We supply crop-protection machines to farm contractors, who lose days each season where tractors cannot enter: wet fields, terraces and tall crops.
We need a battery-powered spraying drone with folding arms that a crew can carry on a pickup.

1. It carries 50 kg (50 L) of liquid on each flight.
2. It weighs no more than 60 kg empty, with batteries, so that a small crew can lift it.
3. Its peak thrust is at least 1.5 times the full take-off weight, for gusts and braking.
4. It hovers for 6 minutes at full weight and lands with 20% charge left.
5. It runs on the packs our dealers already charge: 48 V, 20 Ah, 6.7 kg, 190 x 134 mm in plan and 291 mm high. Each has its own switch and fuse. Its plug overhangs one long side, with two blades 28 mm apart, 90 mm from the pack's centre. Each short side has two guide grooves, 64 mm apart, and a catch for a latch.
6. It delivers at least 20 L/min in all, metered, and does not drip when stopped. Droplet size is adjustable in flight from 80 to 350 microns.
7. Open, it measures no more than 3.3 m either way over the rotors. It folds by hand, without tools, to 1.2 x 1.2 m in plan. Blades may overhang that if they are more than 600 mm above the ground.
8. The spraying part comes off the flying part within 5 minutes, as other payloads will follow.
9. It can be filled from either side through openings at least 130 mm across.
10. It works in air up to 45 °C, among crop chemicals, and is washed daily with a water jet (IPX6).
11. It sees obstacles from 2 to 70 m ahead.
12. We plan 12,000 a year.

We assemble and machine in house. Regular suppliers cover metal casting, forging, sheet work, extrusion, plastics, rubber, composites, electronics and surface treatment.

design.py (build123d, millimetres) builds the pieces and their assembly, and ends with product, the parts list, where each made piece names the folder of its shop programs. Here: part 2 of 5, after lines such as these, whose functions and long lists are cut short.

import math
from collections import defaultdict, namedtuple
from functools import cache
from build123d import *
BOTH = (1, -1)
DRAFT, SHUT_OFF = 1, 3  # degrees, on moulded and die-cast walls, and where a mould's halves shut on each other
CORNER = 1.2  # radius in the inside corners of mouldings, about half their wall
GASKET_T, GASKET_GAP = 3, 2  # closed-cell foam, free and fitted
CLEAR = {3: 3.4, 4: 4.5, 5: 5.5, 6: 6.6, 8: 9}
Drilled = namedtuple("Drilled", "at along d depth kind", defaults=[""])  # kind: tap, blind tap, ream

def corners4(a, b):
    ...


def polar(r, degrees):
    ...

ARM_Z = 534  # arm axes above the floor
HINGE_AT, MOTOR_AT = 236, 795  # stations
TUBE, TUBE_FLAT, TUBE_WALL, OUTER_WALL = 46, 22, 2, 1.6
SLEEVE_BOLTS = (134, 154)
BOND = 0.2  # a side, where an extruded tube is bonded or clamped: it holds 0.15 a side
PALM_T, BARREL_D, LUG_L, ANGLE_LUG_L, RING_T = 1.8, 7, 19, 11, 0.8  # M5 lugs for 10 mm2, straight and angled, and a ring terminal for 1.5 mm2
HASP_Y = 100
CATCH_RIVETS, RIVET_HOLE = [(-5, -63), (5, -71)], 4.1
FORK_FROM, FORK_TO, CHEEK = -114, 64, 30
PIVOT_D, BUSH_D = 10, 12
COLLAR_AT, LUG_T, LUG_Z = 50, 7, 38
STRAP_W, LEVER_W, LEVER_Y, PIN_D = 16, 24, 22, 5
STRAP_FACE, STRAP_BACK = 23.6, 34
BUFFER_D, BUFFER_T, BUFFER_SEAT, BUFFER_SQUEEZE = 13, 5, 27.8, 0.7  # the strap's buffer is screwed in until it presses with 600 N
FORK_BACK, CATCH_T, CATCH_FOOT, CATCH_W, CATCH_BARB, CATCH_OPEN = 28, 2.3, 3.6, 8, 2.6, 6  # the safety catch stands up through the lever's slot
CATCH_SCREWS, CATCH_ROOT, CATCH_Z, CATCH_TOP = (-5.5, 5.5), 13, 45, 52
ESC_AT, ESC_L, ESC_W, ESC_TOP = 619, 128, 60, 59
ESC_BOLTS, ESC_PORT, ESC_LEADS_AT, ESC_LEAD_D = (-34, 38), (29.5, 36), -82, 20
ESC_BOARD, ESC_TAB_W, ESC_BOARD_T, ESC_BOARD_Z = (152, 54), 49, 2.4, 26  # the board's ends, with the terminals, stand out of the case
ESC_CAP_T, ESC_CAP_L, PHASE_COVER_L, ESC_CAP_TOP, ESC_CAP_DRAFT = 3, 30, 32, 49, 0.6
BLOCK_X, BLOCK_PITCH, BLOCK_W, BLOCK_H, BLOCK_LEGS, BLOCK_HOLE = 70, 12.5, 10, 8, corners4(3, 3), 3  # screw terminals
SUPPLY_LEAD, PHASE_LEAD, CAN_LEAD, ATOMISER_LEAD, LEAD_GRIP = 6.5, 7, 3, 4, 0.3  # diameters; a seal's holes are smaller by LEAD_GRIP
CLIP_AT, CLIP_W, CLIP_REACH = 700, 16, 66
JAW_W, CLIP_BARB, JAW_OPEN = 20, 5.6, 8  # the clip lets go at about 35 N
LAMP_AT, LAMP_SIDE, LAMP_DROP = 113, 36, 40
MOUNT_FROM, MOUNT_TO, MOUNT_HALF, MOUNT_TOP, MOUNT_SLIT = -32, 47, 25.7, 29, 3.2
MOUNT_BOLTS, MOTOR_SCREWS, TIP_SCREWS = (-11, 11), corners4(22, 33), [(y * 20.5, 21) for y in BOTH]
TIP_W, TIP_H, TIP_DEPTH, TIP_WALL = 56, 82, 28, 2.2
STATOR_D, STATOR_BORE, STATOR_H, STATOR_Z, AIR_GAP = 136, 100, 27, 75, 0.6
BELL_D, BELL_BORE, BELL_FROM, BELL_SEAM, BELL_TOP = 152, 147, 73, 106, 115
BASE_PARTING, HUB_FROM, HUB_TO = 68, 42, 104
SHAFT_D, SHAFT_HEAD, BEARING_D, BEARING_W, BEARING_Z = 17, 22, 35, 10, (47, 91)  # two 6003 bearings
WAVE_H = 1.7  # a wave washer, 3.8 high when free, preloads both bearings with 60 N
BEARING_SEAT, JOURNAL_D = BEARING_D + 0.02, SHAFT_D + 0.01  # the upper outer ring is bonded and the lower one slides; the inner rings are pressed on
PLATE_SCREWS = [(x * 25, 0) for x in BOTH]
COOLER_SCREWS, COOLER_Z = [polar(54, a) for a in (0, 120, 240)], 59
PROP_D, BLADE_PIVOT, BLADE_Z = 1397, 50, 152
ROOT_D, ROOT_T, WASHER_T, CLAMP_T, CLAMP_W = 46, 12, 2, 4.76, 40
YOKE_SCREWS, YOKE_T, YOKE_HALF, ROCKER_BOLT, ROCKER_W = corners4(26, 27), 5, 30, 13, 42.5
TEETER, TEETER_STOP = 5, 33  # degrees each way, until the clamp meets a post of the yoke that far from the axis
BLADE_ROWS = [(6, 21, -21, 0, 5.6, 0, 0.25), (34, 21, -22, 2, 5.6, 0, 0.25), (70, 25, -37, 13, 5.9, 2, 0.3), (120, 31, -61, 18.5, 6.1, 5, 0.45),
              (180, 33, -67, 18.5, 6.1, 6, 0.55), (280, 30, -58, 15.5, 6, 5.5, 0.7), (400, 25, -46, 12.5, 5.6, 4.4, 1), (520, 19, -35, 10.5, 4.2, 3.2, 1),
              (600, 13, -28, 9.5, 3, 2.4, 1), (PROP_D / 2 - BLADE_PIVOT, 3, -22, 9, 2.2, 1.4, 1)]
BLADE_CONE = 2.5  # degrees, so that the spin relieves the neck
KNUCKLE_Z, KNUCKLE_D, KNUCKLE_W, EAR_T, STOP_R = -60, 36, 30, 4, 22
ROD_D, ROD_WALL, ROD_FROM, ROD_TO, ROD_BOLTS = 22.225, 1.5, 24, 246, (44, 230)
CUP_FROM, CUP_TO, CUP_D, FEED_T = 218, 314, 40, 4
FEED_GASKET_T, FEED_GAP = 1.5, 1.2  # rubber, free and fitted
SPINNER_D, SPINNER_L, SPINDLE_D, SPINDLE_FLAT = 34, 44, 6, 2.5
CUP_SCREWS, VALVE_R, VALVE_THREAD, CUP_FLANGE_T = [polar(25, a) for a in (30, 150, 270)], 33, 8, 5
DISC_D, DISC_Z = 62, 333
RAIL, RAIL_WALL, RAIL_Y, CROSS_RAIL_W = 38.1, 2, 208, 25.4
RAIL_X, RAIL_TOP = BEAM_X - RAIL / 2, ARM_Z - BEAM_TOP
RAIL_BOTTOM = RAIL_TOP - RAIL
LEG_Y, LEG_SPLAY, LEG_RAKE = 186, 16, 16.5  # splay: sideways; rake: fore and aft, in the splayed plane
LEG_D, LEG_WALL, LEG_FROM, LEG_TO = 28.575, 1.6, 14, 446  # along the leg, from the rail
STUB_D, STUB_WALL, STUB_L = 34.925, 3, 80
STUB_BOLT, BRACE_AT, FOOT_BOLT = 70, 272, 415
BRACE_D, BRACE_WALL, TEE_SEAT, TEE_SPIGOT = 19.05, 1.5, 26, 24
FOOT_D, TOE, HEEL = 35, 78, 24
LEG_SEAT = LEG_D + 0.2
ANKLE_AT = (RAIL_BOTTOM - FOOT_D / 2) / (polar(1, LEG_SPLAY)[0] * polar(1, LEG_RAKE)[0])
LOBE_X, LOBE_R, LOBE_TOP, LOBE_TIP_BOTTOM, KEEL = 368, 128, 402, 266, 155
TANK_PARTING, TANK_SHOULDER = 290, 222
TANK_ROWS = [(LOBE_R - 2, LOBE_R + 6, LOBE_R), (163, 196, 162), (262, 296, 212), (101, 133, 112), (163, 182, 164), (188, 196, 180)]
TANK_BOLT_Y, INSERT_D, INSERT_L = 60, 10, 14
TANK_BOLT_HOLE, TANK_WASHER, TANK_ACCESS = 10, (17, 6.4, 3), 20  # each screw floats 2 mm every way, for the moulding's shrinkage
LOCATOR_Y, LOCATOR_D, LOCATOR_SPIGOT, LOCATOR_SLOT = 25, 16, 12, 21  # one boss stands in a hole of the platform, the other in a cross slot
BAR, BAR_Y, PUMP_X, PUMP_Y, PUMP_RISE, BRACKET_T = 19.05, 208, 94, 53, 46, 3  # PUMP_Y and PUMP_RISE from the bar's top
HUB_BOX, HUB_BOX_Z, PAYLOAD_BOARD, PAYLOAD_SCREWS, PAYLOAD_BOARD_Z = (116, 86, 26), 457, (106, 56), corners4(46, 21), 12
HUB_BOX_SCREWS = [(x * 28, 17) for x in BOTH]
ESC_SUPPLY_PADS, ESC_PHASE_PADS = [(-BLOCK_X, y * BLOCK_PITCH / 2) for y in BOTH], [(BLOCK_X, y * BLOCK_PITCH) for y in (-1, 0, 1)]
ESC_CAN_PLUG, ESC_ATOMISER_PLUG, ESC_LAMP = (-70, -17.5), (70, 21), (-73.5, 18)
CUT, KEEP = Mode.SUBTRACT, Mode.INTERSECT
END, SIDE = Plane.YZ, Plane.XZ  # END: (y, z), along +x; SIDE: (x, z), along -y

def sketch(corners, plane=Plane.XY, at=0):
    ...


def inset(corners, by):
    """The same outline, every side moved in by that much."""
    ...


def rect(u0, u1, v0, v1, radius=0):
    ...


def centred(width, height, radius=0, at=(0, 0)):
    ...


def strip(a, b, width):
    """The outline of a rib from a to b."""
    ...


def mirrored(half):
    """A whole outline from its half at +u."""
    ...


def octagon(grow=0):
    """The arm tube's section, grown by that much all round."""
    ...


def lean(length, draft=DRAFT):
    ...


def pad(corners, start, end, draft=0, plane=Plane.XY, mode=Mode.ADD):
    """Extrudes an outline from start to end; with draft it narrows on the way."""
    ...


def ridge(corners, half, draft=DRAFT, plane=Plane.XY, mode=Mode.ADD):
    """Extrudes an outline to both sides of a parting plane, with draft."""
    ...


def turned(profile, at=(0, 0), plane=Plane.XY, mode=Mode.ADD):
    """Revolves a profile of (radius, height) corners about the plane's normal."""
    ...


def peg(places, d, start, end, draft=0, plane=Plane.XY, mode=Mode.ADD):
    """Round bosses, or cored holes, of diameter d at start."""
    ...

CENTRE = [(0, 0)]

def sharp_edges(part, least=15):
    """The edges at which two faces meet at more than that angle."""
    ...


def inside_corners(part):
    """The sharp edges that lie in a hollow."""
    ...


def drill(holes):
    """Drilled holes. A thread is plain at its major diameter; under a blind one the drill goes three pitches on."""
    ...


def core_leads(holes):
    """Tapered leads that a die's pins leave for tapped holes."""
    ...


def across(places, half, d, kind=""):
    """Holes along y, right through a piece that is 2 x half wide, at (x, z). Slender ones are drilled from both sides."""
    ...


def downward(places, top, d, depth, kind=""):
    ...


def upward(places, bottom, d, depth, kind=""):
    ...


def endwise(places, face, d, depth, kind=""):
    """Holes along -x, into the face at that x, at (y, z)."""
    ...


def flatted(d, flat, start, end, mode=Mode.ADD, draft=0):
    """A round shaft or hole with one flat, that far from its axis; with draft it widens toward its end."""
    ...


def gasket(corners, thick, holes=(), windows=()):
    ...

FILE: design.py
FORK_ROWS = [(FORK_FROM, 26.8, 26.8, 12.6), (-76, 27, 27, 12.7), (-62, 30, 30.3, 15.5), (-46, 31, 30.3, 17.5), (18, 31, 30.3, 17.5), (32, FORK_BACK, 30.3, 13), (FORK_TO + 1, FORK_BACK, 30.3, 13)]  # x, half width, half height, half flat
SLEEVE_FACE = 26.5
FORK_BOLTS = [(s - HINGE_AT, 0) for s in SLEEVE_BOLTS]
PIVOT_SPOT, BOLT_SPOT = 18, 11
FORK_MILLED = [
    *downward(CENTRE, CHEEK + 1, PIVOT_SPOT, 1), *upward(CENTRE, -CHEEK - 1, PIVOT_SPOT, 1),
    *downward(FORK_BOLTS, SLEEVE_FACE + 1, BOLT_SPOT, 1), *upward(FORK_BOLTS, -SLEEVE_FACE - 1, BOLT_SPOT, 1),
    *downward(CENTRE, CHEEK, PIVOT_D, 2 * CHEEK + 1, "ream"), *downward(FORK_BOLTS, SLEEVE_FACE, 5.1, 2 * SLEEVE_FACE + 1),
]
FORK_HOLES = [*endwise([(0, z * LUG_Z) for z in BOTH], COLLAR_AT + LUG_T / 2, PIN_D, LUG_T + 1),
              *[Drilled((COLLAR_AT, -FORK_BACK, z), (0, 1, 0), 3, 6, "tap") for z in CATCH_SCREWS]]
CRADLE = [(y + BOND - 0.05, z, r) for y, z, r in octagon(BOND)]  # the open arm lies against its back
# x, back, half flat, half height, draft; at the mouth the die's halves shut on each other, and the broach takes that draft out
FORK_GAP_ROWS = [(-60, 22.5, 10.5, 24, 0.8), (-40, 27, 14, 24, 0.8), (15, 27, 14, 24, 0.8), (29, 22.5, 10.5, 24, 0.8),
                 (36, 22.5, 10.5, 22.3, SHUT_OFF), (FORK_TO + 40, 22.5, 10.5, 22.3, SHUT_OFF)]


@cache
def fork_gap():
    """The room between the cheeks, open to +y. It swells where the tube's tail swings; at the collar the cheeks close in on the tube's flats."""
    sections = []
    for x, back, flat, high, draft in FORK_GAP_ROWS:
        corner = high - back - flat + 0.1
        parting = high + lean(corner, draft)
        half = [(-back - 0.3, 0), (-back + 0.1, flat), (corner, high), (0, parting), (80, parting + lean(80))]
        sections.append(sketch(half + [(y, -z) for y, z in reversed(half[1:])], END, x))
    with BuildPart() as gap:
        loft(sections, ruled=True)
    return gap.part


@cache
def make_hinge_fork(raw=False):
    stop = TUBE / 2 * math.sqrt(2)  # the folded tube lies against this slanted face
    with BuildPart() as fork:
        loft([sketch(mirrored([(0, -h - 0.4), (f, -h), (w, -f + 1), (w, f - 1), (f, h), (0, h + 0.4)]), END, x) for x, w, h, f in FORK_ROWS], ruled=True)
        pad([(-stop - 40, 40), (-stop - 16, 16, 6), (12, 15, 20), (28, 9, 10), (FORK_TO - 0.3, 9), (FORK_TO, 0), (FORK_TO - 1, -40), (80, -40), (80, 40)], -40, 40, mode=CUT)
        with BuildPart():  # a lug above and below, so that one fork serves both hands
            pad(mirrored([(6, -LUG_Z - 6, 3.6), (8, 0), (6, LUG_Z + 6, 3.6)]), COLLAR_AT - 5, COLLAR_AT + 5, plane=END)
            ridge(centred(LUG_T, 120, at=(COLLAR_AT, 0)), 10, 1.5, SIDE, KEEP)
        add(fork_gap(), mode=CUT)
        if raw:
            pad(octagon(-0.3), FORK_FROM, -58, 0.7, END, CUT)
        else:
            pad(CRADLE, FORK_FROM, FORK_TO + 1, plane=END, mode=CUT)  # sleeve and cradle are broached in line
            drill(FORK_MILLED + FORK_HOLES)
    return fork.part


STRAP_OUTLINE = [(-6.5, -42, 3), (-4.2, -49.6, 1.2), (2, -44.5, 3), (15, -44.5, 14), (STRAP_BACK, -16, 14), (STRAP_BACK, 16, 14), (30, 29, 14), (30, 46.5, 1), (23, 44.5, 2), (15.5, 44.5, 6),
                 (16.4, 18.6, 1), (STRAP_FACE, 11.4, 3), (STRAP_FACE, 7, 0.6), (BUFFER_SEAT, 7, 0.4), (BUFFER_SEAT, -7, 0.4), (STRAP_FACE, -7, 0.6), (STRAP_FACE, -11.2, 3),
                 (14.4, -20.4, 1), (12, -31.5, 2), (-6.5, -31.5, 6)]
STRAP_HOLES = [*endwise([(0, -LUG_Z)], STRAP_W / 2, PIN_D + 0.1, STRAP_W + 1), *endwise([(LEVER_Y, LUG_Z)], STRAP_W / 2, PIN_D, STRAP_W + 1),
               Drilled((0, STRAP_BACK, 0), (0, -1, 0), 6, 7, "tap")]
STRAP_SLOT = rect(-LUG_T / 2 - 1, LUG_T / 2 + 1, -12, 10)


@cache
def strap_slot():
    with BuildPart() as slot:
        pad(STRAP_SLOT, -50, -28, 2.2)
    return slot.part


@cache
def make_hinge_strap(raw=False):
    with BuildPart() as strap:
        ridge(STRAP_OUTLINE, STRAP_W / 2, 1.5, END)
        for x in BOTH:  # pockets keep the walls even
            pad([(15, -38, 1.2), (30.6, -15, 1.2), (30.6, -8.5, 1.2), (17.2, -21.5, 1.2)], x * STRAP_W / 2, x * 2, 3, END, CUT)
            pad([(19, 20, 1.5), (30, 12.5, 1.2), (26.4, 31, 1.5), (18.6, 31, 1.5)], x * STRAP_W / 2, x * 2, 3, END, CUT)
        add(strap_slot(), mode=CUT)
        if raw:
            for x in BOTH:
                peg([(LEVER_Y, LUG_Z)], PIN_D - 0.7, x * STRAP_W / 2, 0, 3, END, CUT)
        else:
            drill(STRAP_HOLES)
    return strap.part


LEVER_BACK = [(29.5, 49.5, 5), (-12, 50.5, 40), (-44, 41, 30)]
LEVER_HOOK = [(-6.1, 29), (-1.65, 36, 0.8), (-3.1, 38.75, 1), (-3.1, LUG_Z + 3.6, 1), (3.2, LUG_Z + 3.6, 2), (5.4, 29)]  # 28 degrees past centre: the pull shuts the lever
LEVER_BELLY = [(-78, 12), (-73, 7, 2), (-42, 27, 20), (-24, 31.4, 10), (-5.6, 30.56), (5, 31.4), (29.5, 31.4, 7.5), (30, 41)]
LEVER_ROOM = [(40, 46.6), (-12, 47.5, 37), (-42.6, 38.3, 27), (-82, 4.6), (-82, 0), (40, 0)]


@cache
def lever_room():
    with BuildPart() as room:
        pad(LEVER_ROOM, -20, 20, plane=END)
        pad(rect(-20, 20, 17, 40), 0, 60)
        pad(centred(STRAP_W + 2.2, 200), 0, 60, DRAFT, mode=KEEP)
    return room.part


@cache
def lever_notch():
    with BuildPart() as notch:
        ridge(LEVER_HOOK, 14, -0.7, END)
    return notch.part


LEVER_SLOT = rect(-CATCH_W / 2 - 0.8, CATCH_W / 2 + 0.8, -FORK_BACK - CATCH_T - 0.7, -10, 1)
LEVER_HOLES = endwise([(LEVER_Y, LUG_Z)], LEVER_W / 2, PIN_D + 0.1, LEVER_W + 1)


@cache
def make_latch_lever(raw=False):
    with BuildPart() as lever:
        pad(LEVER_BACK + LEVER_BELLY, -15, 15, plane=END)
        pad(centred(LEVER_W + 1.2, 200), 0, 60, DRAFT, mode=KEEP)
        add([lever_room(), lever_notch()], mode=CUT)
        pad(LEVER_SLOT, 40, 52, DRAFT, mode=CUT)
        if not raw:
            drill(LEVER_HOLES)
    return lever.part


@cache
def make_safety_catch():
    """A springy finger on the fork's back. Its barb snaps over the shut lever, and a thumb pushes it off with 5 N."""
    back, face, half = -FORK_BACK, -FORK_BACK - CATCH_T, CATCH_W / 2
    with BuildPart() as catch:
        pad(mirrored([(5, -10.5, 3), (5, 10, 2), (half, CATCH_ROOT + 3, 4), (half, CATCH_TOP + 1)]), FORK_BACK, FORK_BACK + 7, DRAFT, SIDE)
        pad([(back, -12), (back - CATCH_FOOT, -12), (back - CATCH_FOOT, 10), (face, CATCH_ROOT), (face, CATCH_Z), (face - CATCH_BARB, CATCH_Z + 0.1),
             (face - CATCH_BARB, CATCH_Z + 1), (back - 1, CATCH_TOP), (back, CATCH_TOP)], -6, 6, plane=END, mode=KEEP)
        peg([(0, z) for z in CATCH_SCREWS], CLEAR[3], FORK_BACK + CATCH_FOOT, FORK_BACK, DRAFT, SIDE, CUT)
    return catch.part


RING = 4  # wall of the moulded rings round an arm
CLIP_HOLES = across(CENTRE, TUBE / 2 + RING, CLEAR[4])


def arm_ring():
    """A moulded ring's bore: narrowest at the parting."""
    ridge(octagon(0.1), CLIP_W / 2 + 1, -DRAFT, END, CUT)


@cache
def make_stowage_clip(raw=False):
    """Folded, the front arm's clip takes the stowed atomiser of the rear arm."""
    y, z, r = -CLIP_REACH, KNUCKLE_Z, CUP_D / 2 + 0.5
    back = r + 5.2
    with BuildPart() as clip:
        ridge(octagon(RING), CLIP_W / 2, DRAFT, END)
        ridge(rect(-30, 30, TUBE / 2 - 1, 40), CLIP_W, -DRAFT, END, CUT)  # open under the controller's phase cover
        for a, b in (((-24, -10), (y + 6, z + r + 1.5)), ((-6, -25), (y + r + 1.5, z - 4))):
            ridge(strip(a, b, 3.6), CLIP_W / 2, DRAFT, END)
        jaws = [(back, -19, 1), (back, back, 23), (-back, back, 23), (-back - 0.4, -2, 13), (CLIP_BARB - r - 3.6, -14, 3), (-r - 2, -19, 1)]
        mouth = [(r + 1.2, -20), (r, -14, 10), (r, r, 18), (-r, r, 18), (-r - 0.8, -3, 12), (CLIP_BARB - r, -14, 3), (1 - r, -20)]  # the lower jaw springs
        ridge([(y + v, z + u, *rest) for u, v, *rest in jaws], JAW_W / 2, DRAFT, END)
        ridge([(y + v, z + u, *rest) for u, v, *rest in mouth], JAW_W / 2 + 1, -DRAFT, END, CUT)
        for x in BOTH:  # cored where the struts meet the jaws
            peg([(y + r + 3.4, z - 0.6), (y + 9, z + r + 2.4)], 2.4, x * JAW_W / 2, x * 1.5, DRAFT, END, CUT)
        arm_ring()
        if not raw:
            drill(CLIP_HOLES)
    return clip.part


LAMP_CLAMP_HOLES = CLIP_HOLES + downward([(0, -LAMP_SIDE)], RING - LAMP_DROP, CLEAR[5], RING + 1)


@cache
def make_lamp_clamp(raw=False):
    with BuildPart() as clamp:
        ridge(octagon(RING), CLIP_W / 2, DRAFT, END)
        ridge([(-8, -24), (-8, -LAMP_DROP, 6), (-LAMP_SIDE - 10, -LAMP_DROP, 1), (-LAMP_SIDE - 10, RING - LAMP_DROP, 1), (-12, RING - LAMP_DROP, 2), (-12, -24)], CLIP_W / 2, DRAFT, END)
        ridge(strip((-20, -16), (-26, 2 - LAMP_DROP), 3), CLIP_W / 2, DRAFT, END)
        arm_ring()
        if not raw:
            drill(LAMP_CLAMP_HOLES)
    return clamp.part


# ---------------------------------------------------------------- motor controller
ESC_FLOOR, ESC_CEILING, ESC_ROOF, ESC_LEG = 25.5, 46.5, 48.7, 25.6
ESC_FINS = [c for y in range(28, 0, -8) for c in ((y + 1.2, ESC_ROOF, 0.5), (y + 0.9, ESC_TOP, 0.6), (y - 0.9, ESC_TOP, 0.6), (y - 1.2, ESC_ROOF, 0.5))][1:]
ESC_RIB = [(ESC_W / 2 + out, ESC_PORT[1] + up, r) for out, up, r in ((0, -4.5, 0.5), (3, -3, 2), (3, 3, 2), (0, 4.5, 0.5))]  # along each side, for the covers' screws
ESC_SECTION = mirrored([(TUBE / 2 + 0.1, TUBE / 2, 1), (TUBE / 2 + 0.1, -8, 0.6), (ESC_LEG, -8, 0.6), (ESC_LEG, 20, 2), (ESC_W / 2, 23, 2), *ESC_RIB, (ESC_W / 2, ESC_ROOF), *ESC_FINS])
ESC_SLOT = [(ESC_BOARD[1] / 2 + out, ESC_BOARD_Z + up) for out, up in ((-1.5, 0), (0.3, 0), (0.3, ESC_BOARD_T + 0.3), (-1.5, ESC_BOARD_T + 0.3))]
ESC_ROOM = mirrored([(ESC_SLOT[0][0], ESC_FLOOR), *ESC_SLOT, (26.4, 32, 1), (26.4, 39, 1), (27.8, 41, 1), (27.8, ESC_CEILING, 1)])
ESC_PORTS = [(y * ESC_PORT[0], ESC_PORT[1]) for y in BOTH]
ESC_HOLES = [*across([(x, 0) for x in ESC_BOLTS], ESC_LEG, CLEAR[4]),
             *[Drilled((e * ESC_L / 2, y, z), (-e, 0, 0), 3, 8, "blind tap") for e in BOTH for y, z in ESC_PORTS]]


@cache
def make_controller_case():
    with BuildPart() as case:
        pad(ESC_SECTION, -ESC_L / 2, ESC_L / 2, plane=END)
        pad(ESC_ROOM, -ESC_L / 2, ESC_L / 2, plane=END, mode=CUT)
        drill(ESC_HOLES)
    return case.part


ESC_FOOT = TUBE / 2 + 0.3
ESC_END = mirrored([(ESC_W / 2, ESC_FOOT, 1), *[(ESC_W / 2 - back, ESC_PORT[1] + up, r) for back, up, r in ((0, -2.7, 0), (3.1, -2.7, 2.4), (3.1, 2.7, 2.4), (0, 2.7, 0))],
                    (ESC_W / 2, ESC_CAP_TOP, 1)])
ESC_GASKET_WINDOW = rect(-ESC_TAB_W / 2 - 0.1, ESC_TAB_W / 2 + 0.1, ESC_BOARD_Z - 0.1, ESC_CEILING - 0.2)
ESC_CAP_WALL = 2.2


@cache
def make_controller_gasket():
    return gasket(ESC_END, GASKET_T, windows=[ESC_GASKET_WINDOW])


@cache
def terminal_room(length):
    half = ESC_TAB_W / 2 + 0.4
    with BuildPart() as room:
        pad(rect(-half, half, ESC_FOOT + 2, ESC_CAP_TOP - ESC_CAP_WALL), 0, length, ESC_CAP_DRAFT, END)
        fillet(room.edges().filter_by_position(Axis.X, 1, length + 1), CORNER)
    return room.part


def terminal_cup(length, top):
    """A flanged cup over one end of the board, from x = 0 on its gasket."""
    half = ESC_TAB_W / 2
    pad(mirrored([(ESC_W / 2, ESC_FOOT, 1), *ESC_RIB, (ESC_W / 2, top, 2)]), 0, ESC_CAP_T, ESC_CAP_DRAFT, END)
    pad(rect(-half - ESC_CAP_WALL, half + ESC_CAP_WALL, ESC_FOOT, ESC_CAP_TOP, 2), 0, length, ESC_CAP_DRAFT, END)
    add(terminal_room(length - ESC_CAP_WALL), mode=CUT)
    peg(ESC_PORTS, 5, 0, -GASKET_GAP, DRAFT, END)  # stops for the gasket's squeeze
    peg(ESC_PORTS, 3.3, ESC_CAP_T, -GASKET_GAP, 0.6, END, CUT)


ESC_CAP_AT = ESC_L / 2 + GASKET_GAP
SEAL_AT = -ESC_LEADS_AT - ESC_CAP_AT  # the supply seal's axis, along the inner cap
SEAL_END, SEAL_HALF = SEAL_AT + 11.3, 11.5
SEAL_MOUTH = SEAL_HALF + (SEAL_END + 1) * math.tan(math.radians(SHUT_OFF))
SEAL_SLOT = [(-1, -SEAL_MOUTH), (SEAL_END, -SEAL_HALF, 5), (SEAL_END, SEAL_HALF, 5), (-1, SEAL_MOUTH)]
LENS_PEGS = [(-ESC_LAMP[0] - ESC_CAP_AT, -y * ESC_LAMP[1]) for y in BOTH]  # the first stands over the board's lamp
ESC_CAP_HOLES = downward(LENS_PEGS, ESC_CAP_TOP, 4.2, 3.5)


@cache
def make_controller_cap(raw=False):
    """Over the supply terminals. The slot in its floor slides onto the supply seal."""
    with BuildPart() as cap:
        terminal_cup(ESC_CAP_L, ESC_TOP)
        pad(SEAL_SLOT, ESC_FOOT - 1, ESC_BOARD_Z, mode=CUT)
        if not raw:
            drill(ESC_CAP_HOLES)
    return cap.part


BLOCK_TOP = ESC_BOARD_Z + ESC_BOARD_T + BLOCK_H
PHASE_Z = BLOCK_TOP + BARREL_D / 2
PHASE_WINDOW = centred(48, 10, 3, (0, PHASE_Z))


@cache
def make_phase_cover():
    with BuildPart() as cover:
        terminal_cup(PHASE_COVER_L, ESC_CAP_TOP + 1)
        pad(PHASE_WINDOW, PHASE_COVER_L, PHASE_COVER_L - 3, 0, END, CUT)
    return cover.part


@cache
def make_phase_seal():  # it stays on the motor's leads; x = 0 on the cover's end
    with BuildPart() as seal:
        pad(inset(PHASE_WINDOW, -1.8), 0, 1.5, 3, END)
        pad(inset(PHASE_WINDOW, -0.55), 0, -4, 2, END)
        peg([(y, PHASE_Z) for _, y in ESC_PHASE_PADS], PHASE_LEAD - LEAD_GRIP, 1.5, -4, 0, END, CUT)
        peg([(ESC_ATOMISER_PLUG[1], PHASE_Z)], ATOMISER_LEAD - LEAD_GRIP, 1.5, -4, 0, END, CUT)
    return seal.part


LUG_SPLAY = 9  # the supply lugs turn in toward their seal
SUPPLY_WAYS = [(x - polar(ANGLE_LUG_L, LUG_SPLAY)[0], y - e * polar(ANGLE_LUG_L, LUG_SPLAY)[1]) for e, (x, y) in zip(BOTH, ESC_SUPPLY_PADS)]
CAN_WAY = (ESC_LEADS_AT - 5.5, 0)


@cache
def make_supply_seal():  # plugs the hole in the arm and the slot in the cap, tight on each lead; in the cap's frame
    r, z, bottom = ESC_LEAD_D / 2, TUBE / 2, TUBE / 2 - 4
    with BuildPart() as seal:
        pad(inset(SEAL_SLOT, -0.4), z, ESC_FLOOR, DRAFT)
        pad(rect(-5, 0, -20, 20), z, ESC_FLOOR, mode=CUT)  # level with the cap's flange, on the gasket
        turned([(0, z), (r + 0.25, z), (r + 0.15, bottom + 1), (r - 0.5, bottom), (0, bottom)], (SEAL_AT, 0))
        for (x, y), d in zip([*SUPPLY_WAYS, CAN_WAY], (SUPPLY_LEAD, SUPPLY_LEAD, CAN_LEAD)):
            peg([(-x - ESC_CAP_AT, y)], d - LEAD_GRIP, ESC_FLOOR, bottom, mode=CUT)
    return seal.part


LENS_PLAN = rect(ESC_CAP_T + 0.4, ESC_CAP_L, -24.5, 24.5, 2)


@cache
def make_status_lens():
    """z = 0 on the inner cap's roof."""
    high = ESC_TOP - ESC_CAP_TOP + 1
    with BuildPart() as lens:
        for wall, mode in ((0, Mode.ADD), (2, CUT)):
            with BuildPart(mode=mode):
                pad(inset(LENS_PLAN, wall), 0, high - wall, 3)
                pad(inset([(-9, -9), (ESC_CAP_L + 12, -9), (ESC_CAP_L - 7, high, 5), (-9, high)], wall), -30, 30, plane=SIDE, mode=KEEP)
        for at, reach in zip(LENS_PEGS, (17, 2)):  # a light pipe and a dowel
            peg([at], 4.2, high - 1, -reach, 0.6)
    return lens.part


# ---------------------------------------------------------------- motor
MOUNT_RIB = [(MOUNT_HALF + out, z, 0.5) for out, z in ((0, 11), (1.5, 12), (1.5, 14.5), (0, 15.5))]
# Slit below, so that the cross bolts draw it onto the tube.
MOUNT_SECTION = mirrored([(12.4, -MOUNT_HALF, 5), (MOUNT_HALF, -12.4, 5),
                          *MOUNT_RIB, (MOUNT_HALF, MOUNT_TOP - 6, 1), (40, MOUNT_TOP - 6, 1.5), (40, MOUNT_TOP, 1.5)])
MOUNT_HOLES = across([(x, 0) for x in MOUNT_BOLTS], MOUNT_HALF, 5.1) + downward(MOTOR_SCREWS, MOUNT_TOP, CLEAR[6], 7) + endwise(TIP_SCREWS, MOUNT_TO, 3, 9, "blind tap")


@cache
def make_motor_mount():
    with BuildPart() as mount:
        pad(MOUNT_SECTION, MOUNT_FROM, MOUNT_TO, plane=END)
        pad(octagon(BOND), MOUNT_FROM, MOUNT_TO, plane=END, mode=CUT)
        pad(rect(-MOUNT_SLIT / 2, MOUNT_SLIT / 2, -MOUNT_HALF, 0), MOUNT_FROM, MOUNT_TO, plane=END, mode=CUT)
        drill(MOUNT_HOLES)
    return mount.part


TIP_OUTLINE = mirrored([(TIP_W / 2 - 6, -TIP_H / 2 - 2, 5), (TIP_W / 2, -TIP_H / 2 + 8, 8), (TIP_W / 2, TIP_H / 2 - 12, 8), (TIP_W / 2 - 9, TIP_H / 2 - 2, 5)])
TIP_SEAT = 12  # height of the screws' seats


@cache
def make_tip_cap():
    with BuildPart() as cap:
        loft([sketch(inset(TIP_OUTLINE, by), END, x) for x, by in ((0, 0), (TIP_DEPTH - 5, 0.8), (TIP_DEPTH, 4))], ruled=True)
        with BuildPart(mode=CUT) as room:
            pad([(y, z, 7) for y, z, _ in inset(TIP_OUTLINE, TIP_WALL)], 0, TIP_DEPTH - TIP_WALL, 2, END)
            fillet(room.edges().group_by(Axis.X)[-1], 5)
            for y, z in TIP_SCREWS:
                pad(centred(22, 11.6, 5, (y * 1.26, z)), 0, TIP_DEPTH, -DRAFT, END, CUT)
            fillet(sharp_edges(room.part).filter_by_position(Axis.X, 1, TIP_DEPTH), CORNER)
        for y, z in TIP_SCREWS:  # scallops for the screws
            pad(centred(18, 7.4, 3.4, (y * 1.26, z)), TIP_SEAT, TIP_DEPTH + 1, -DRAFT, END, CUT)
        peg(TIP_SCREWS, 4.6, 0, TIP_SEAT - 2.5, DRAFT, END, CUT)
        peg(TIP_SCREWS, 3.4, TIP_SEAT - 3, TIP_SEAT, 0, END, CUT)
        pad(centred(26, 44, 4, (0, -8)), TIP_DEPTH, TIP_DEPTH - 0.6, 30, END, CUT)
    return cap.part


BASE_HOLES = upward(MOTOR_SCREWS, MOUNT_TOP, 6, 12, "blind tap") + upward(PLATE_SCREWS, HUB_FROM, 3, 7, "blind tap") + upward(COOLER_SCREWS, COOLER_Z, 3, 10, "tap")
BEARING_SHOULDER = BEARING_Z[1] + BEARING_W

@cache
def make_motor_base(raw=False):
    stock, seat, top, mid = 0.5 * raw, STATOR_BORE / 2 - 0.02, STATOR_Z + STATOR_H - 3, BASE_PARTING
    with BuildPart() as base:
        turned([(0, HUB_FROM), (21, HUB_FROM), (21.6, mid), (20.8, HUB_TO), (0, HUB_TO)])
        rim = [(seat + 0.9, STATOR_Z + stock), (seat + 0.4, top)] if raw else [(seat, STATOR_Z), (seat, top - 0.8), (seat - 0.8, top)]
        turned([(46.3, mid - 4), (51.8, mid - 4), (52, mid), (51.8, STATOR_Z + stock), *rim, (47, top), (46.1, mid)])
        for x, y in MOTOR_SCREWS + PLATE_SCREWS:  # spokes
            way = Vector(x, y).normalized()
            spoke = strip(way * 19, way * 48, 4.6)
            pad(spoke, mid, mid + 20, 1.5)
            pad(spoke, mid, mid - 4, 1.5)
        for x, y in MOTOR_SCREWS:  # legs, each webbed to the hub
            pad(strip(Vector(x, y).normalized() * 19, (x, y), 4.6), mid, HUB_FROM + 1, 1.5)
        peg(MOTOR_SCREWS, 12.4, mid, MOUNT_TOP, DRAFT)
        peg(MOTOR_SCREWS, 7, mid + 21, MOUNT_TOP + 20, 1.5, mode=CUT)
        for x, y in PLATE_SCREWS:
            pad(centred(11, 7.6, 3.4, (x * 0.94, y)), mid, HUB_FROM, DRAFT)
        peg(COOLER_SCREWS, 8, mid, COOLER_Z, 2)
        r = BEARING_SEAT / 2
        bore = [(r - 0.35, HUB_FROM), (r - 1.2, BEARING_SHOULDER - stock)] if raw else [(r + 0.6, HUB_FROM), (r, HUB_FROM + 0.6), (r, BEARING_SHOULDER)]
        turned([(0, HUB_FROM), *bore, (14.7, BEARING_SHOULDER - stock), (14.5, HUB_TO), (0, HUB_TO)], mode=CUT)
        pad(centred(8.4, 4.8, at=(0, mid)), -seat, -52, plane=END)  # land for the gate
        if raw:
            core_leads(BASE_HOLES[:len(MOTOR_SCREWS)])
        else:
            drill(BASE_HOLES)
    return base.part


SPACER_D, SPACER_WALL, SPACER_L = 22.225, 2.4, BEARING_Z[1] - BEARING_Z[0] - BEARING_W


@cache
def make_bearing_spacer():  # between the inner rings: it passes the lift to the upper bearing, and backs it when the shaft goes in
    return washer(SPACER_D, SPACER_D - 2 * SPACER_WALL, SPACER_L)


@cache
def make_cover_plate():  # seats the wave washer and hides the circlip
    rise = BEARING_Z[0] - WAVE_H - HUB_FROM
    with BuildPart() as plate:
        pad(mirrored([(0, -27, 20), (33.5, 0, 5), (0, 27, 20)]), 0, -2.5, 2)
        turned([(14.3, 0), (17.4, 0), (17.3, rise), (14.4, rise)])
        peg(PLATE_SCREWS, 3.4, -2.5, 0, 0, mode=CUT)
    return plate.part


@cache
def make_cooling_cover():
    r, top = BELL_D / 2, BELL_FROM - 1.2
    with BuildPart() as cover:
        turned([(48, COOLER_Z - 2), (r - 0.6, COOLER_Z - 2, 6), (r, top), (r - 2, top), (r - 2.5, COOLER_Z, 4), (48.1, COOLER_Z)])
        for angle in range(20, 360, 20):  # air slots; the phase leads pass the three that face the controller
            if angle % 120:
                pad(rect(52, 68, -4.5, 4.5, 4), COOLER_Z + 1, COOLER_Z - 3, 2, Plane.XY.rotated((0, 0, angle)), CUT)
        peg(COOLER_SCREWS, 3.4, COOLER_Z, COOLER_Z - 2, 0, mode=CUT)
    return cover.part


BELL_HOLES = downward(YOKE_SCREWS, BELL_TOP, 6, 12, "tap")
BELL_VENTS = [polar(60, a) for a in range(0, 360, 30)]
BELL_UNDER = BELL_TOP - 3


@cache
def make_rotor_bell(raw=False):
    r, seat, stop, hole = BELL_D / 2, BELL_BORE / 2, STATOR_Z + STATOR_H, SHAFT_D / 2
    inner = [(seat - 0.95, stop - 0.5), (seat - 0.35, BELL_FROM)] if raw else [(seat, stop), (seat, BELL_FROM + 0.5), (seat + 0.5, BELL_FROM)]
    bore = [(hole - 0.9, BELL_TOP), (hole - 0.35, BEARING_SHOULDER)] if raw else [(hole, BELL_TOP), (hole, BEARING_SHOULDER)]
    with BuildPart() as bell:
        turned([*bore, (11.2, BEARING_SHOULDER), (11.5, HUB_TO + 1), (14, HUB_TO + 2), (14.3, BELL_UNDER, 1.5), (seat - 2, BELL_UNDER, 2), (seat - 1.6, stop - 0.5 * raw), *inner,
                (r + 0.3, BELL_FROM), (r - 0.25, BELL_SEAM), (r - 1, BELL_SEAM), (r - 1.2, BELL_TOP, 3)])
        for x, y in YOKE_SCREWS:  # ribs, which also fan air through the windings
            way = Vector(x, y).normalized()
            pad(strip(way * 13, way * (seat - 1.5), 3.4), BELL_UNDER + 1, BELL_UNDER - 3.5, 3)
        peg(YOKE_SCREWS, 12.5, BELL_UNDER + 1, BELL_TOP - 11, 3)
        peg(BELL_VENTS, 7, BELL_UNDER - 1, BELL_TOP + 1, 4, mode=CUT)
        if raw:
            core_leads(upward(YOKE_SCREWS, BELL_TOP - 11, 6, 11))
        else:
            drill(BELL_HOLES)
    return bell.part


SHAFT_FROM, SHAFT_TO, GROOVE_D, GROOVE_W = 43, BELL_TOP + 3, 16.2, 1.1  # groove for a DIN 471 circlip
SHAFT_PRESS, SHAFT_BORE, SHAFT_BORE_TO = 0.04, 10, BELL_TOP - 7  # hardened and ground


@cache
def make_motor_shaft():
    r, seat, head, z = JOURNAL_D / 2, (SHAFT_D + SHAFT_PRESS) / 2, SHAFT_HEAD / 2, BEARING_Z[0]
    with BuildPart() as shaft:
        turned([(0, SHAFT_BORE_TO + 0.3 * SHAFT_BORE), (SHAFT_BORE / 2, SHAFT_BORE_TO), (SHAFT_BORE / 2, SHAFT_FROM),
                (r - 0.8, SHAFT_FROM), (r, SHAFT_FROM + 0.8), (r, z - GROOVE_W), (GROOVE_D / 2, z - GROOVE_W), (GROOVE_D / 2, z), (r, z),
                (r, BEARING_SHOULDER + 0.5), (seat, BEARING_SHOULDER + 1.5), (seat, BELL_TOP), (head, BELL_TOP), (head, SHAFT_TO), (0, SHAFT_TO)])
    return shaft.part


# ---------------------------------------------------------------- propeller
TEETER_Z = BLADE_Z - BELL_TOP
YOKE_GAP = ROCKER_W / 2 + 1.25  # a bush's flange and 0.25 of play
EAR_FROM = 22  # the ears are milled above this
YOKE_HOLES = downward(YOKE_SCREWS, YOKE_T, CLEAR[6], 6) + across([(0, TEETER_Z)], YOKE_HALF, PIVOT_D, "ream")
CLAMP_GAP = ROOT_T + 2 * WASHER_T
CLAMP_HALF = CLAMP_GAP / 2 + CLAMP_T


@cache
def make_hub_yoke(raw=False):
    with BuildPart() as yoke:
        pad(mirrored([(20, 0), (16, TEETER_Z + 17, 15)]), -40, 40, plane=SIDE)
        outer = [(YOKE_HALF + 0.2, 60)] if raw else [(YOKE_HALF + 0.7, EAR_FROM), (YOKE_HALF, EAR_FROM), (YOKE_HALF, 60)]
        inner = [(YOKE_GAP - 0.2, 60)] if raw else [(YOKE_GAP, 60), (YOKE_GAP, EAR_FROM), (YOKE_GAP - 0.75, EAR_FROM)]
        pad(mirrored([(YOKE_HALF + 1, 0), *outer, *inner, (YOKE_GAP - 1, YOKE_T)]), -40, 40, plane=END, mode=KEEP)
        pad(centred(68, 70, 8), 0, YOKE_T, 3)
        for x in BOTH:  # stops for the clamp's rocking
            pad(rect(x * (TEETER_STOP - 4), x * TEETER_STOP, -7, 7, 1), TEETER_Z - CLAMP_HALF / polar(1, TEETER)[0] - lean(TEETER_STOP, TEETER), YOKE_T, -1.5)
        peg(CENTRE, SHAFT_HEAD + 0.1, 0, YOKE_T, -3, mode=CUT)  # pilot on the shaft's head
        if not raw:
            drill(YOKE_HOLES)
    return yoke.part


ROCKER_SECTION = centred(38, CLAMP_GAP, 2)
ROCKER_BOLTS = [(x * ROCKER_BOLT, 0) for x in BOTH]
ROCKER_HOLES = across(CENTRE, ROCKER_W / 2, BUSH_D, "ream") + downward(ROCKER_BOLTS, CLAMP_GAP / 2, 5.1, CLAMP_GAP + 1)


@cache
def make_clamp_block():
    with BuildPart() as block:
        pad(ROCKER_SECTION, -ROCKER_W / 2, ROCKER_W / 2, plane=SIDE)
        drill(ROCKER_HOLES)
    return block.part


CLAMP_OUTLINE = mirrored([(22, 0.5 - CLAMP_W / 2, 20), (38, -24, 20), (BLADE_PIVOT + 24, -24, 23.9), (BLADE_PIVOT + 24, 24, 23.9), (38, 24, 20), (22, CLAMP_W / 2 - 0.5, 20)])
BLADE_PIVOTS = [(x * BLADE_PIVOT, 0) for x in BOTH]
CLAMP_HOLES = downward(ROCKER_BOLTS, CLAMP_T, CLEAR[5], 6) + downward(BLADE_PIVOTS, CLAMP_T, PIVOT_D, 6, "ream")


@cache
def make_clamp_plate():
    with BuildPart() as plate:
        pad(CLAMP_OUTLINE, 0, CLAMP_T)
        drill(CLAMP_HOLES)
    return plate.part


PAD_L, PAD_H = 56, TEETER_Z - CLAMP_HALF - YOKE_T + 2  # squeezed by 2


@cache
def make_hub_cushion():  # brings the rocking clamp back to level
    with BuildPart() as cushion:
        pad(centred(PAD_L, 36, 8), 0, PAD_H, 2)
        pad(centred(16, 2 * YOKE_GAP - 2.2, 2), 0, 3, 2)  # centres it between the yoke's ears
        pad(centred(42, 24, 6), 0, PAD_H, DRAFT, mode=CUT)
    return cushion.part


EDGE_LAND = 1.2  # leading and trailing edges are left blunt


def aerofoil(row, hand, side):
    """Points along the chord of a blade's section: side 1 the back, -1 the face, 0 the camber line."""
    x, lead, trail, pitch, thick, camber, slim = row
    rise, cone = lean(1, pitch), lean(x - BLADE_ROWS[0][0], BLADE_CONE)
    points = []
    for t in (0, 0.04, 0.13, 0.3, 0.5, 0.72, 0.9, 1):
        y = lead + (trail - lead) * t
        half = (EDGE_LAND + (thick - EDGE_LAND) * (2.6 * math.sqrt(t) * (1 - t)) ** slim) / 2
        points.append(Vector(x, hand * y, cone + y * rise + camber * (4 * t * (1 - t) - 0.7) + side * half))
    return points


def blade(hand):
    """hand 1 turns anticlockwise, seen from above."""
    sections = []
    for row in BLADE_ROWS:
        back, face = aerofoil(row, hand, 1), aerofoil(row, hand, -1)
        curves = [Edge.make_spline(points, parameters=list(range(len(points)))) for points in (back, face[::-1])]
        sections.append(Face(Wire([curves[0], Edge.make_line(back[-1], face[-1]), curves[1], Edge.make_line(face[0], back[0])])))
    with BuildPart() as wing:
        loft(sections)
        r, bore, half = ROOT_D / 2, PIVOT_D / 2 + 0.1, ROOT_T / 2
        turned([(0, -half), (r - 0.3, -half, 1), (r, 0), (r - 0.3, half, 1), (0, half)])
        with BuildPart():  # the root blends into the neck
            turned([(z, u, *rest) for u, z, *rest in mirrored([(half - 1.6, r - 1), (2, r + 1, 3), (1.2, r + 9)])])
            ridge([(0, -19), (r + 10, -15), (r + 10, 15), (0, 19)], half, 20, mode=KEEP)
        pad(centred(5, 5), 1 - r, -r - 0.1, plane=END)  # land for the gate
        turned([(0, -half), (bore + 0.1, -half), (bore, 0), (bore + 0.1, half), (0, half)], mode=CUT)
        for angle in range(0, 360, 60):  # pockets under the washers
            for z in BOTH:
                pad([(8, -3.2, 1), (18.8, -9.4, 1), (22, 0, 19), (18.8, 9.4, 1), (8, 3.2, 1)], z * half, z * 1.8, 3, Plane.XY.rotated((0, 0, angle)), CUT)
    return wing.part


@cache
def make_blade_ccw():
    return blade(1)


@cache
def make_blade_cw():
    return blade(-1)


# ---------------------------------------------------------------- spray rod
ROD_FORK_L, ROD_FORK_HALF, EAR_R = 50, MOUNT_HALF + 3.1, 19
EAR_IN = KNUCKLE_W / 2 + 0.05
EAR_OUT = EAR_IN + EAR_T
ROD_FORK_SADDLE = [(12.5, -MOUNT_HALF - 0.1, 5), (MOUNT_HALF + 0.1, -12.5, 5), (MOUNT_HALF + 0.1, 9, 1), (ROD_FORK_HALF, 9, 1), (ROD_FORK_HALF, -14, 6), (EAR_OUT, -24.5, 3)]
ROD_FORK_EAR = [(EAR_OUT, KNUCKLE_Z - EAR_R, 0.5), (EAR_IN, KNUCKLE_Z - EAR_R, 0.5), (EAR_IN, -30, 1.5)]
HEAD_RIB = [(EAR_OUT + out, KNUCKLE_Z + up, 0.3) for out, up in ((0, 10.7), (3, 10.7), (3, 6.7), (0, 6.7))]  # keeps the knob's bolt from turning
ROD_FORK_SECTION = ROD_FORK_SADDLE + ROD_FORK_EAR + [(-y, z, r) for y, z, r in reversed(ROD_FORK_SADDLE + HEAD_RIB + ROD_FORK_EAR)]
ROD_FORK_PROFILE = mirrored([(EAR_R, KNUCKLE_Z - EAR_R, EAR_R - 1), (ROD_FORK_L / 2, -32), (ROD_FORK_L / 2, 12)])
ROD_FORK_HOLES = across([(x, 0) for x in MOUNT_BOLTS], ROD_FORK_HALF, 5.1) + across([(0, KNUCKLE_Z)], EAR_OUT, 8.1) + across([(0, KNUCKLE_Z + STOP_R)], EAR_OUT, PIN_D)


@cache
def make_rod_fork():
    with BuildPart() as fork:
        pad(ROD_FORK_SECTION, -ROD_FORK_L / 2, ROD_FORK_L / 2, plane=END)
        pad(ROD_FORK_PROFILE, -40, 40, plane=SIDE, mode=KEEP)
        drill(ROD_FORK_HOLES)
    return fork.part


ROD_SEAT, ROD_SOCKET = ROD_D + 0.2, 29
KNUCKLE_END = ROD_BOLTS[0] + 12
KNUCKLE_HOLES = across([(0, -ROD_BOLTS[0])], ROD_SOCKET / 2, CLEAR[4])


@cache
def make_rod_knuckle(raw=False):
    r, half, pin = KNUCKLE_D / 2, KNUCKLE_W / 2, PIN_D / 2
    with BuildPart() as knuckle:
        turned([(0, -half), (r - 0.3, -half), (r, 0), (r - 0.3, half), (0, half)], plane=SIDE)
        turned([(0, -8), (11.5, -8), (12, -14), (ROD_SOCKET / 2, 2 - ROD_FROM), (ROD_SOCKET / 2, -KNUCKLE_END), (0, -KNUCKLE_END)])
        # two teeth meet the stop pin: one with the rod down, one with it stowed
        ridge(rect(pin, pin + 5, r - 3, STOP_R + 3, 1), half - 3, DRAFT, SIDE)
        ridge(rect(-STOP_R - 3, 3 - r, -pin - 5, -pin, 1), half - 3, DRAFT, SIDE)
        for y in BOTH:
            turned([(7.4, y * half), (7.7, y * 1.8), (r - 3.8, y * 1.8), (r - 3.5, y * half)], plane=SIDE, mode=CUT)
        turned([(0, -half), (4.25, -half), (4.1, 0), (4.25, half), (0, half)], plane=SIDE, mode=CUT)
        turned([(0, 1.4 - r), (ROD_SEAT / 2 - 1.4, 1.4 - r), (ROD_SEAT / 2 - 1.2, -ROD_FROM), (ROD_SEAT / 2, -ROD_FROM), (ROD_SEAT / 2 + 0.3, -KNUCKLE_END), (0, -KNUCKLE_END)], mode=CUT)
        if not raw:
            drill(KNUCKLE_HOLES)
    return knuckle.part


ROD_HOLES = across([(0, -z) for z in ROD_BOLTS], ROD_D / 2, CLEAR[4])


def round_tube(d, wall, start, end, holes):
    with BuildPart() as tube:
        turned(rect(d / 2 - wall, d / 2, start, end))
        drill(holes)
    return tube.part


@cache
def make_spray_rod():
    return round_tube(ROD_D, ROD_WALL, -ROD_TO, -ROD_FROM, ROD_HOLES + ROD_LEAD_HOLE)


ROD_LEAD_HOLE = [Drilled((-ROD_D / 2, 0, -72), (1, 0, 0), 8, 4)]
CUP_FLANGE = [(*polar(34, 30), 5), (9, VALVE_R + 9, 8), (-9, VALVE_R + 9, 8), (*polar(34, 150), 5), (-21, -14, 18), (*polar(33, 270), 5), (21, -14, 18)]
SET_SCREW_Z, SET_SCREW_ANGLE = SPINNER_L / 2 - CUP_TO, 45  # clear of the stowage clip's jaws
CUP_HOLES = [*across([(0, -ROD_BOLTS[1])], ROD_SOCKET / 2, CLEAR[4]), *upward(CUP_SCREWS, -CUP_TO, 3, 10, "tap"),
             *downward([(0, VALVE_R)], CUP_FLANGE_T - CUP_TO, VALVE_THREAD, CUP_FLANGE_T + 1, "tap"),
             Drilled((*polar(CUP_D / 2, SET_SCREW_ANGLE), SET_SCREW_Z), (*polar(-1, SET_SCREW_ANGLE), 0), 4, 4, "tap")]


@cache
def make_atomiser_cup(raw=False):
    """The motor's heat sink: the motor lies in thermal paste, under a set screw."""
    r, seat, shoulder = CUP_D / 2, SPINNER_D / 2 + 0.1, SPINNER_L - CUP_TO
    with BuildPart() as cup:
        pad(CUP_FLANGE, -CUP_TO, CUP_FLANGE_T - CUP_TO, 2)
        peg(CUP_SCREWS, 7, 3 - CUP_TO, 9 - CUP_TO, 2)
        turned([(0, -CUP_FROM), (ROD_SOCKET / 2 - 0.2, -CUP_FROM, 1), (ROD_SOCKET / 2 + 0.2, -ROD_TO - 4, 6), (r - 0.4, shoulder + 4, 8), (r + 0.3, -CUP_TO), (0, -CUP_TO)])
        turned([(0, -CUP_FROM), (ROD_SEAT / 2 + 0.3, -CUP_FROM), (ROD_SEAT / 2, -ROD_TO), (8, -ROD_TO), (8.1, -ROD_TO - 3), (11.5, -ROD_TO - 3), (seat - 1.6, shoulder + 4), (seat - 1.5, shoulder),
                (seat, shoulder), (seat + 0.45, -CUP_TO), (0, -CUP_TO)], mode=CUT)
        if not raw:
            drill(CUP_HOLES)
    return cup.part


TROUGH_HALF, TROUGH_DEPTH, TROUGH_WALL, INLET_FROM = 4.5, 7, 1.8, SPINNER_D / 2 + 5
TROUGH = rect(-TROUGH_HALF, TROUGH_HALF, 9.5, VALVE_R + 4, 3.5)
TROUGH_INLET = [(-TROUGH_HALF, INLET_FROM, 1), (TROUGH_HALF, INLET_FROM, 1), *TROUGH[2:]]  # open above, under the valve
TROUGH_SPOUT = inset([*TROUGH[:2], (TROUGH_HALF, INLET_FROM + 2, 1), (-TROUGH_HALF, INLET_FROM + 2, 1)], 0.7)  # open below; its roof presses the gasket over the motor's rim
FEED_GASKET_HOLES = downward(CUP_SCREWS, FEED_GASKET_T, 5.5, 2) + downward(CENTRE, FEED_GASKET_T, 9, 2)


@cache
def make_feed_gasket():
    return gasket(CUP_FLANGE, FEED_GASKET_T, FEED_GASKET_HOLES, [TROUGH_INLET])


@cache
def make_feed_cover():  # its trough leads the liquid from the valve to the middle of the disc
    with BuildPart() as cover:
        pad(CUP_FLANGE, 0, -FEED_T, 2)
        pad(inset(TROUGH, -2.5), -2, -TROUGH_DEPTH, 2)
        pad(TROUGH_INLET, 0, TROUGH_WALL - TROUGH_DEPTH, SHUT_OFF, mode=CUT)
        pad(TROUGH_SPOUT, -TROUGH_DEPTH, -TROUGH_WALL, SHUT_OFF, mode=CUT)
        peg(CUP_SCREWS, 5.4, 0, FEED_GAP, DRAFT)  # stops for the gasket's squeeze
        peg(CENTRE, SPINDLE_D + 1, 0, -FEED_T, DRAFT, mode=CUT)
        peg(CUP_SCREWS, 3.2, FEED_GAP, -FEED_T, 0.6, mode=CUT)
    return cover.part


DISC_HUB = 10


@cache
def make_atomiser_disc():
    r = DISC_D / 2
    with BuildPart() as disc:
        turned([(0, 0), (r, 0), (r - 0.3, 2), (5.6, 2, 1), (5.4, DISC_HUB), (0, DISC_HUB)])
        for angle in range(0, 360, 15):  # vanes, with the channels between them
            pad(strip(polar(18, angle), polar(r - 1, angle), 1.5), 1.5, 5, 2)
        flatted(SPINDLE_D + 0.06, SPINDLE_FLAT + 0.03, 2, DISC_HUB, CUT, 0.6)
        peg(CENTRE, 3.4, 0, 2, mode=CUT)
    return disc.part


# ---------------------------------------------------------------- spray module
def box_tube(width, height, wall, half, plane, holes):
    with BuildPart() as tube:
        pad(centred(width, height, wall), -half, half, plane=plane)
        pad(centred(width - 2 * wall, height - 2 * wall), -half, half, plane=plane, mode=CUT)
        drill(holes)
    return tube.part


RAIL_Z = RAIL_TOP - RAIL / 2
RAIL_HOLES = [*downward([(0, e * TANK_BOLT_Y) for e in BOTH], RAIL / 2, TANK_ACCESS, RAIL_WALL + 1),
              *downward([(0, e * LOCATOR_Y) for e in BOTH], RAIL / 2, LOCATOR_SPIGOT, RAIL_WALL + 1),
              *upward([(0, e * TANK_BOLT_Y) for e in BOTH], -RAIL / 2, TANK_BOLT_HOLE, RAIL_WALL + 1),
              *endwise([(e * HASP_Y + y, ARM_Z + z - RAIL_Z) for e in BOTH for y, z in CATCH_RIVETS], RAIL / 2, RIVET_HOLE, RAIL_WALL + 1)]


@cache
def make_side_rail():
    return box_tube(RAIL, RAIL, RAIL_WALL, RAIL_Y, SIDE, RAIL_HOLES)


CROSS_RAIL_HALF = RAIL_X - RAIL / 2
CROSS_RAIL_HOLES = [Drilled((x, CROSS_RAIL_W / 2, HUB_BOX_Z + z - RAIL_Z), (0, -1, 0), 3.3, RAIL_WALL + 1) for x, z in HUB_BOX_SCREWS]


@cache
def make_cross_rail():
    return box_tube(CROSS_RAIL_W, RAIL, RAIL_WALL, CROSS_RAIL_HALF, END, CROSS_RAIL_HOLES)


def leg_frame(x, y):
    """At the rail's underside: z up the leg, y toward the craft's end, x square to the plane of the two legs of a side."""
    return Pos(x * RAIL_X, y * LEG_Y, RAIL_BOTTOM) * Rot(0, -x * LEG_SPLAY, 0) * Rot(0, 0, 90 - 90 * y) * Rot(LEG_RAKE, 0, 0)


STUB_MITRE = math.degrees(math.acos(polar(1, LEG_SPLAY)[0] * polar(1, LEG_RAKE)[0]))
STUB_TWIST = math.degrees(math.atan2(polar(1, LEG_SPLAY)[1], polar(1, LEG_SPLAY)[0] * polar(1, LEG_RAKE)[1]))  # turns the mitre level
STUB_HOLES = endwise([(0, -STUB_BOLT)], STUB_D / 2, 4.1, STUB_D + 1)


@cache
def make_leg_socket():
    with BuildPart() as socket:
        turned(rect(STUB_D / 2 - STUB_WALL, STUB_D / 2, -STUB_L, 20))
        split(bisect_by=Plane.XY.rotated((-STUB_MITRE, 0, 0)), keep=Keep.BOTTOM)
        drill(STUB_HOLES)
    return socket.part


# The top is drilled for the sockets of both hands.
LEG_HOLES = [*[Drilled((*polar(LEG_D / 2, e * STUB_TWIST), -STUB_BOLT), (*polar(-1, e * STUB_TWIST), 0), 4.1, LEG_D + 1) for e in BOTH],
             *endwise([(0, -BRACE_AT), (0, -FOOT_BOLT)], LEG_D / 2, 5.1, LEG_D + 1)]


@cache
def make_leg():
    return round_tube(LEG_D, LEG_WALL, -LEG_TO, -LEG_FROM, LEG_HOLES)


SLEEVE_D = 36
LEVEL = Plane((0, 0, 0), x_dir=(1, 0, 0), z_dir=(0, *polar(1, -LEG_RAKE)))  # in a leg's frame: its normal is level, toward the craft's end
SLEEVE_HOLES = endwise(CENTRE, SLEEVE_D / 2, CLEAR[5], SLEEVE_D + 1)
TEE_HALF = 26


@cache
def make_brace_tee(raw=False):
    seat, spigot, end = LEG_SEAT / 2, BRACE_D / 2 - BRACE_WALL - 0.1, TEE_SEAT + TEE_SPIGOT
    side = Plane((0, 0, 0), x_dir=-LEVEL.z_dir, z_dir=(1, 0, 0))
    with BuildPart() as tee:
        turned([(0, 0), (12.5, 0), (11.5, -TEE_SEAT, 1), (spigot, -TEE_SEAT), (spigot, 1 - end, 1), (0, 0.8 - end)], plane=LEVEL)
        for start, stop in ((8, TEE_SEAT - 2.2), (TEE_SEAT + 0.6, TEE_SEAT + 9.5), (TEE_SEAT + 12, end - 3.5)):  # pockets leave a cross of ribs
            for x, v in corners4(1, 1):
                pad(rect(start, stop, v * 1.3, v * 16), x * 14, x * 1.6, DRAFT, side, CUT)
        turned([(0, -TEE_HALF), (SLEEVE_D / 2, -TEE_HALF, 1.5), (SLEEVE_D / 2, TEE_HALF, 1.5), (0, TEE_HALF)])
        turned([(0, -TEE_HALF), (seat + 0.25, -TEE_HALF), (seat, 0), (seat + 0.25, TEE_HALF), (0, TEE_HALF)], mode=CUT)
        if not raw:
            drill(SLEEVE_HOLES)
    return tee.part


BRACE_END = (leg_frame(1, 1) * Pos(0, 0, -BRACE_AT)).position  # where a brace's axis meets its leg's
BRACE_HALF = BRACE_END.Y - TEE_SEAT
BRACE_HOLES = across([(0, -BAR_Y)], BRACE_D / 2, CLEAR[5])


@cache
def make_brace():
    return round_tube(BRACE_D, BRACE_WALL, -BRACE_HALF, BRACE_HALF, BRACE_HOLES)


FOOT_TOP, FOOT_SEAT = 80, ANKLE_AT - LEG_TO
FOOT_WALL, SOLE_PITCH, SOLE_GROOVE, SOLE_RIM = 2.5, 9.3, 7.3, 0.5
FOOT_ENDS = [polar(u, -LEG_RAKE) for u in (FOOT_D / 2 - HEEL, TOE - FOOT_D / 2)]  # centres of heel and toe: y, z
FOOT_HOLES = endwise([(0, ANKLE_AT - FOOT_BOLT)], SLEEVE_D / 2, CLEAR[5], SLEEVE_D + 1)


@cache
def sole_grooves():
    """Three grooves in the sole keep the foot's walls even."""
    heel, toe = FOOT_ENDS
    spine = [(heel[0] - 1, -40), (*heel, 0.1), (*toe, 0.1), (toe[0] + 0.5, -40)]
    with BuildPart() as grooves:
        for middle in (-SOLE_PITCH, 0, SOLE_PITCH):
            flanks = []
            for side in BOTH:
                x = middle + side * SOLE_GROOVE / 2
                reach = math.sqrt((FOOT_D / 2 - FOOT_WALL) ** 2 - x**2)
                flanks.append(Pos(x, 0, 0) * Rot(0, -side * 0.6, 0) * sketch(inset(spine, -reach), END))
            loft(flanks, ruled=True)
        fillet(sharp_edges(grooves.part).filter_by_position(Axis.Z, -40, FOOT_D), 1)
    return grooves.part


@cache
def make_foot(raw=False):
    r, seat = FOOT_D / 2, LEG_SEAT / 2
    with BuildPart() as foot:
        turned([(0, 0), (r - 2, 0), (r - 2, FOOT_SEAT - 8), (SLEEVE_D / 2, FOOT_SEAT - 2), (SLEEVE_D / 2, FOOT_TOP, 1.5), (0, FOOT_TOP)])
        turned([(0, 0), (seat - 2.4, 0), (seat - 2, FOOT_SEAT), (seat, FOOT_SEAT), (seat + 0.5, FOOT_TOP), (0, FOOT_TOP)], mode=CUT)
        turned([(0, -HEEL), (r, -HEEL, r - 0.01), (r, TOE, r - 0.01), (0, TOE)], plane=LEVEL)
        fillet(inside_corners(foot.part).filter_by_position(Axis.Z, 0, FOOT_SEAT - 8), 1)
        add(sole_grooves(), mode=CUT)
        fillet(sharp_edges(foot.part).filter_by_position(Axis.Z, -FOOT_TOP, 0), SOLE_RIM)
        if not raw:
            drill(FOOT_HOLES)
    return foot.part


BOSS_H, BOSS_FLAT = 6, 7.2


@cache
def make_locating_boss():
    r, spigot = LOCATOR_D / 2 - 0.15, LOCATOR_SPIGOT / 2 - 0.05
    with BuildPart() as boss:
        turned([(3.1, -3), (spigot - 0.05, -3), (spigot, 0), (r, 0), (r - 0.05, 3), (r - 2, BOSS_H), (3.3, BOSS_H)])
        pad(rect(BOSS_FLAT, LOCATOR_D, -r, r), 0, BOSS_H, -DRAFT, mode=CUT)  # a flat sinks the gate's scar under the locating face
    return boss.part


TANK_SEAT = BRACE_END.Z + BRACE_D / 2  # the tank lies on both braces
TANK_BOLTS = corners4(RAIL_X, TANK_BOLT_Y)
FILLERS = [(x * LOBE_X, 0) for x in BOTH]
TANK_UNDERSIDE = [(74, KEEL, 45), (162, TANK_SEAT, 22), (236, TANK_SEAT, 120), (LOBE_X + LOBE_R + 60, LOBE_TIP_BOTTOM + 8)]
TANK_PROFILE = mirrored([*TANK_UNDERSIDE, (LOBE_X + LOBE_R + 60, LOBE_TOP), (238, LOBE_TOP, 40), (172, RAIL_BOTTOM, 45)])


def tank_plan(z, wall):
    """The tank's outline at a height: a lobe to each side, and a bow between the front legs. It is widest at the mould's parting."""
    up, low = max(z - TANK_PARTING, 0) / (RAIL_BOTTOM - TANK_PARTING), max(TANK_PARTING - z, 0) / (TANK_PARTING - KEEL)

    def size(top, widest, keel):
        slope = 2 * ((widest - top) * up + (widest - keel) * low) / (TANK_PARTING - KEEL)
        return widest - (widest - top) * up**2 - (widest - keel) * low**2 - wall * (math.hypot(1, slope) - 1)

    lobe, front, bow, cheek, rear, stern = (size(*row) for row in TANK_ROWS)
    tip = LOBE_X + lobe
    return inset(mirrored([(cheek - 0.55 * (bow - front), -bow, size(70, 105, 50)), (cheek, -front, 24), (TANK_SHOULDER, -front, 60), (TANK_SHOULDER + 1.5 * (front - lobe), -lobe, 60),
                           (tip, -lobe, lobe - 4), (tip, lobe, lobe - 4), (TANK_SHOULDER + 1.5 * (rear - lobe), lobe, 60), (TANK_SHOULDER, rear, 60), (104, rear, 20),
                           (104 - 1.5 * (stern - rear), stern, 26)]), wall)
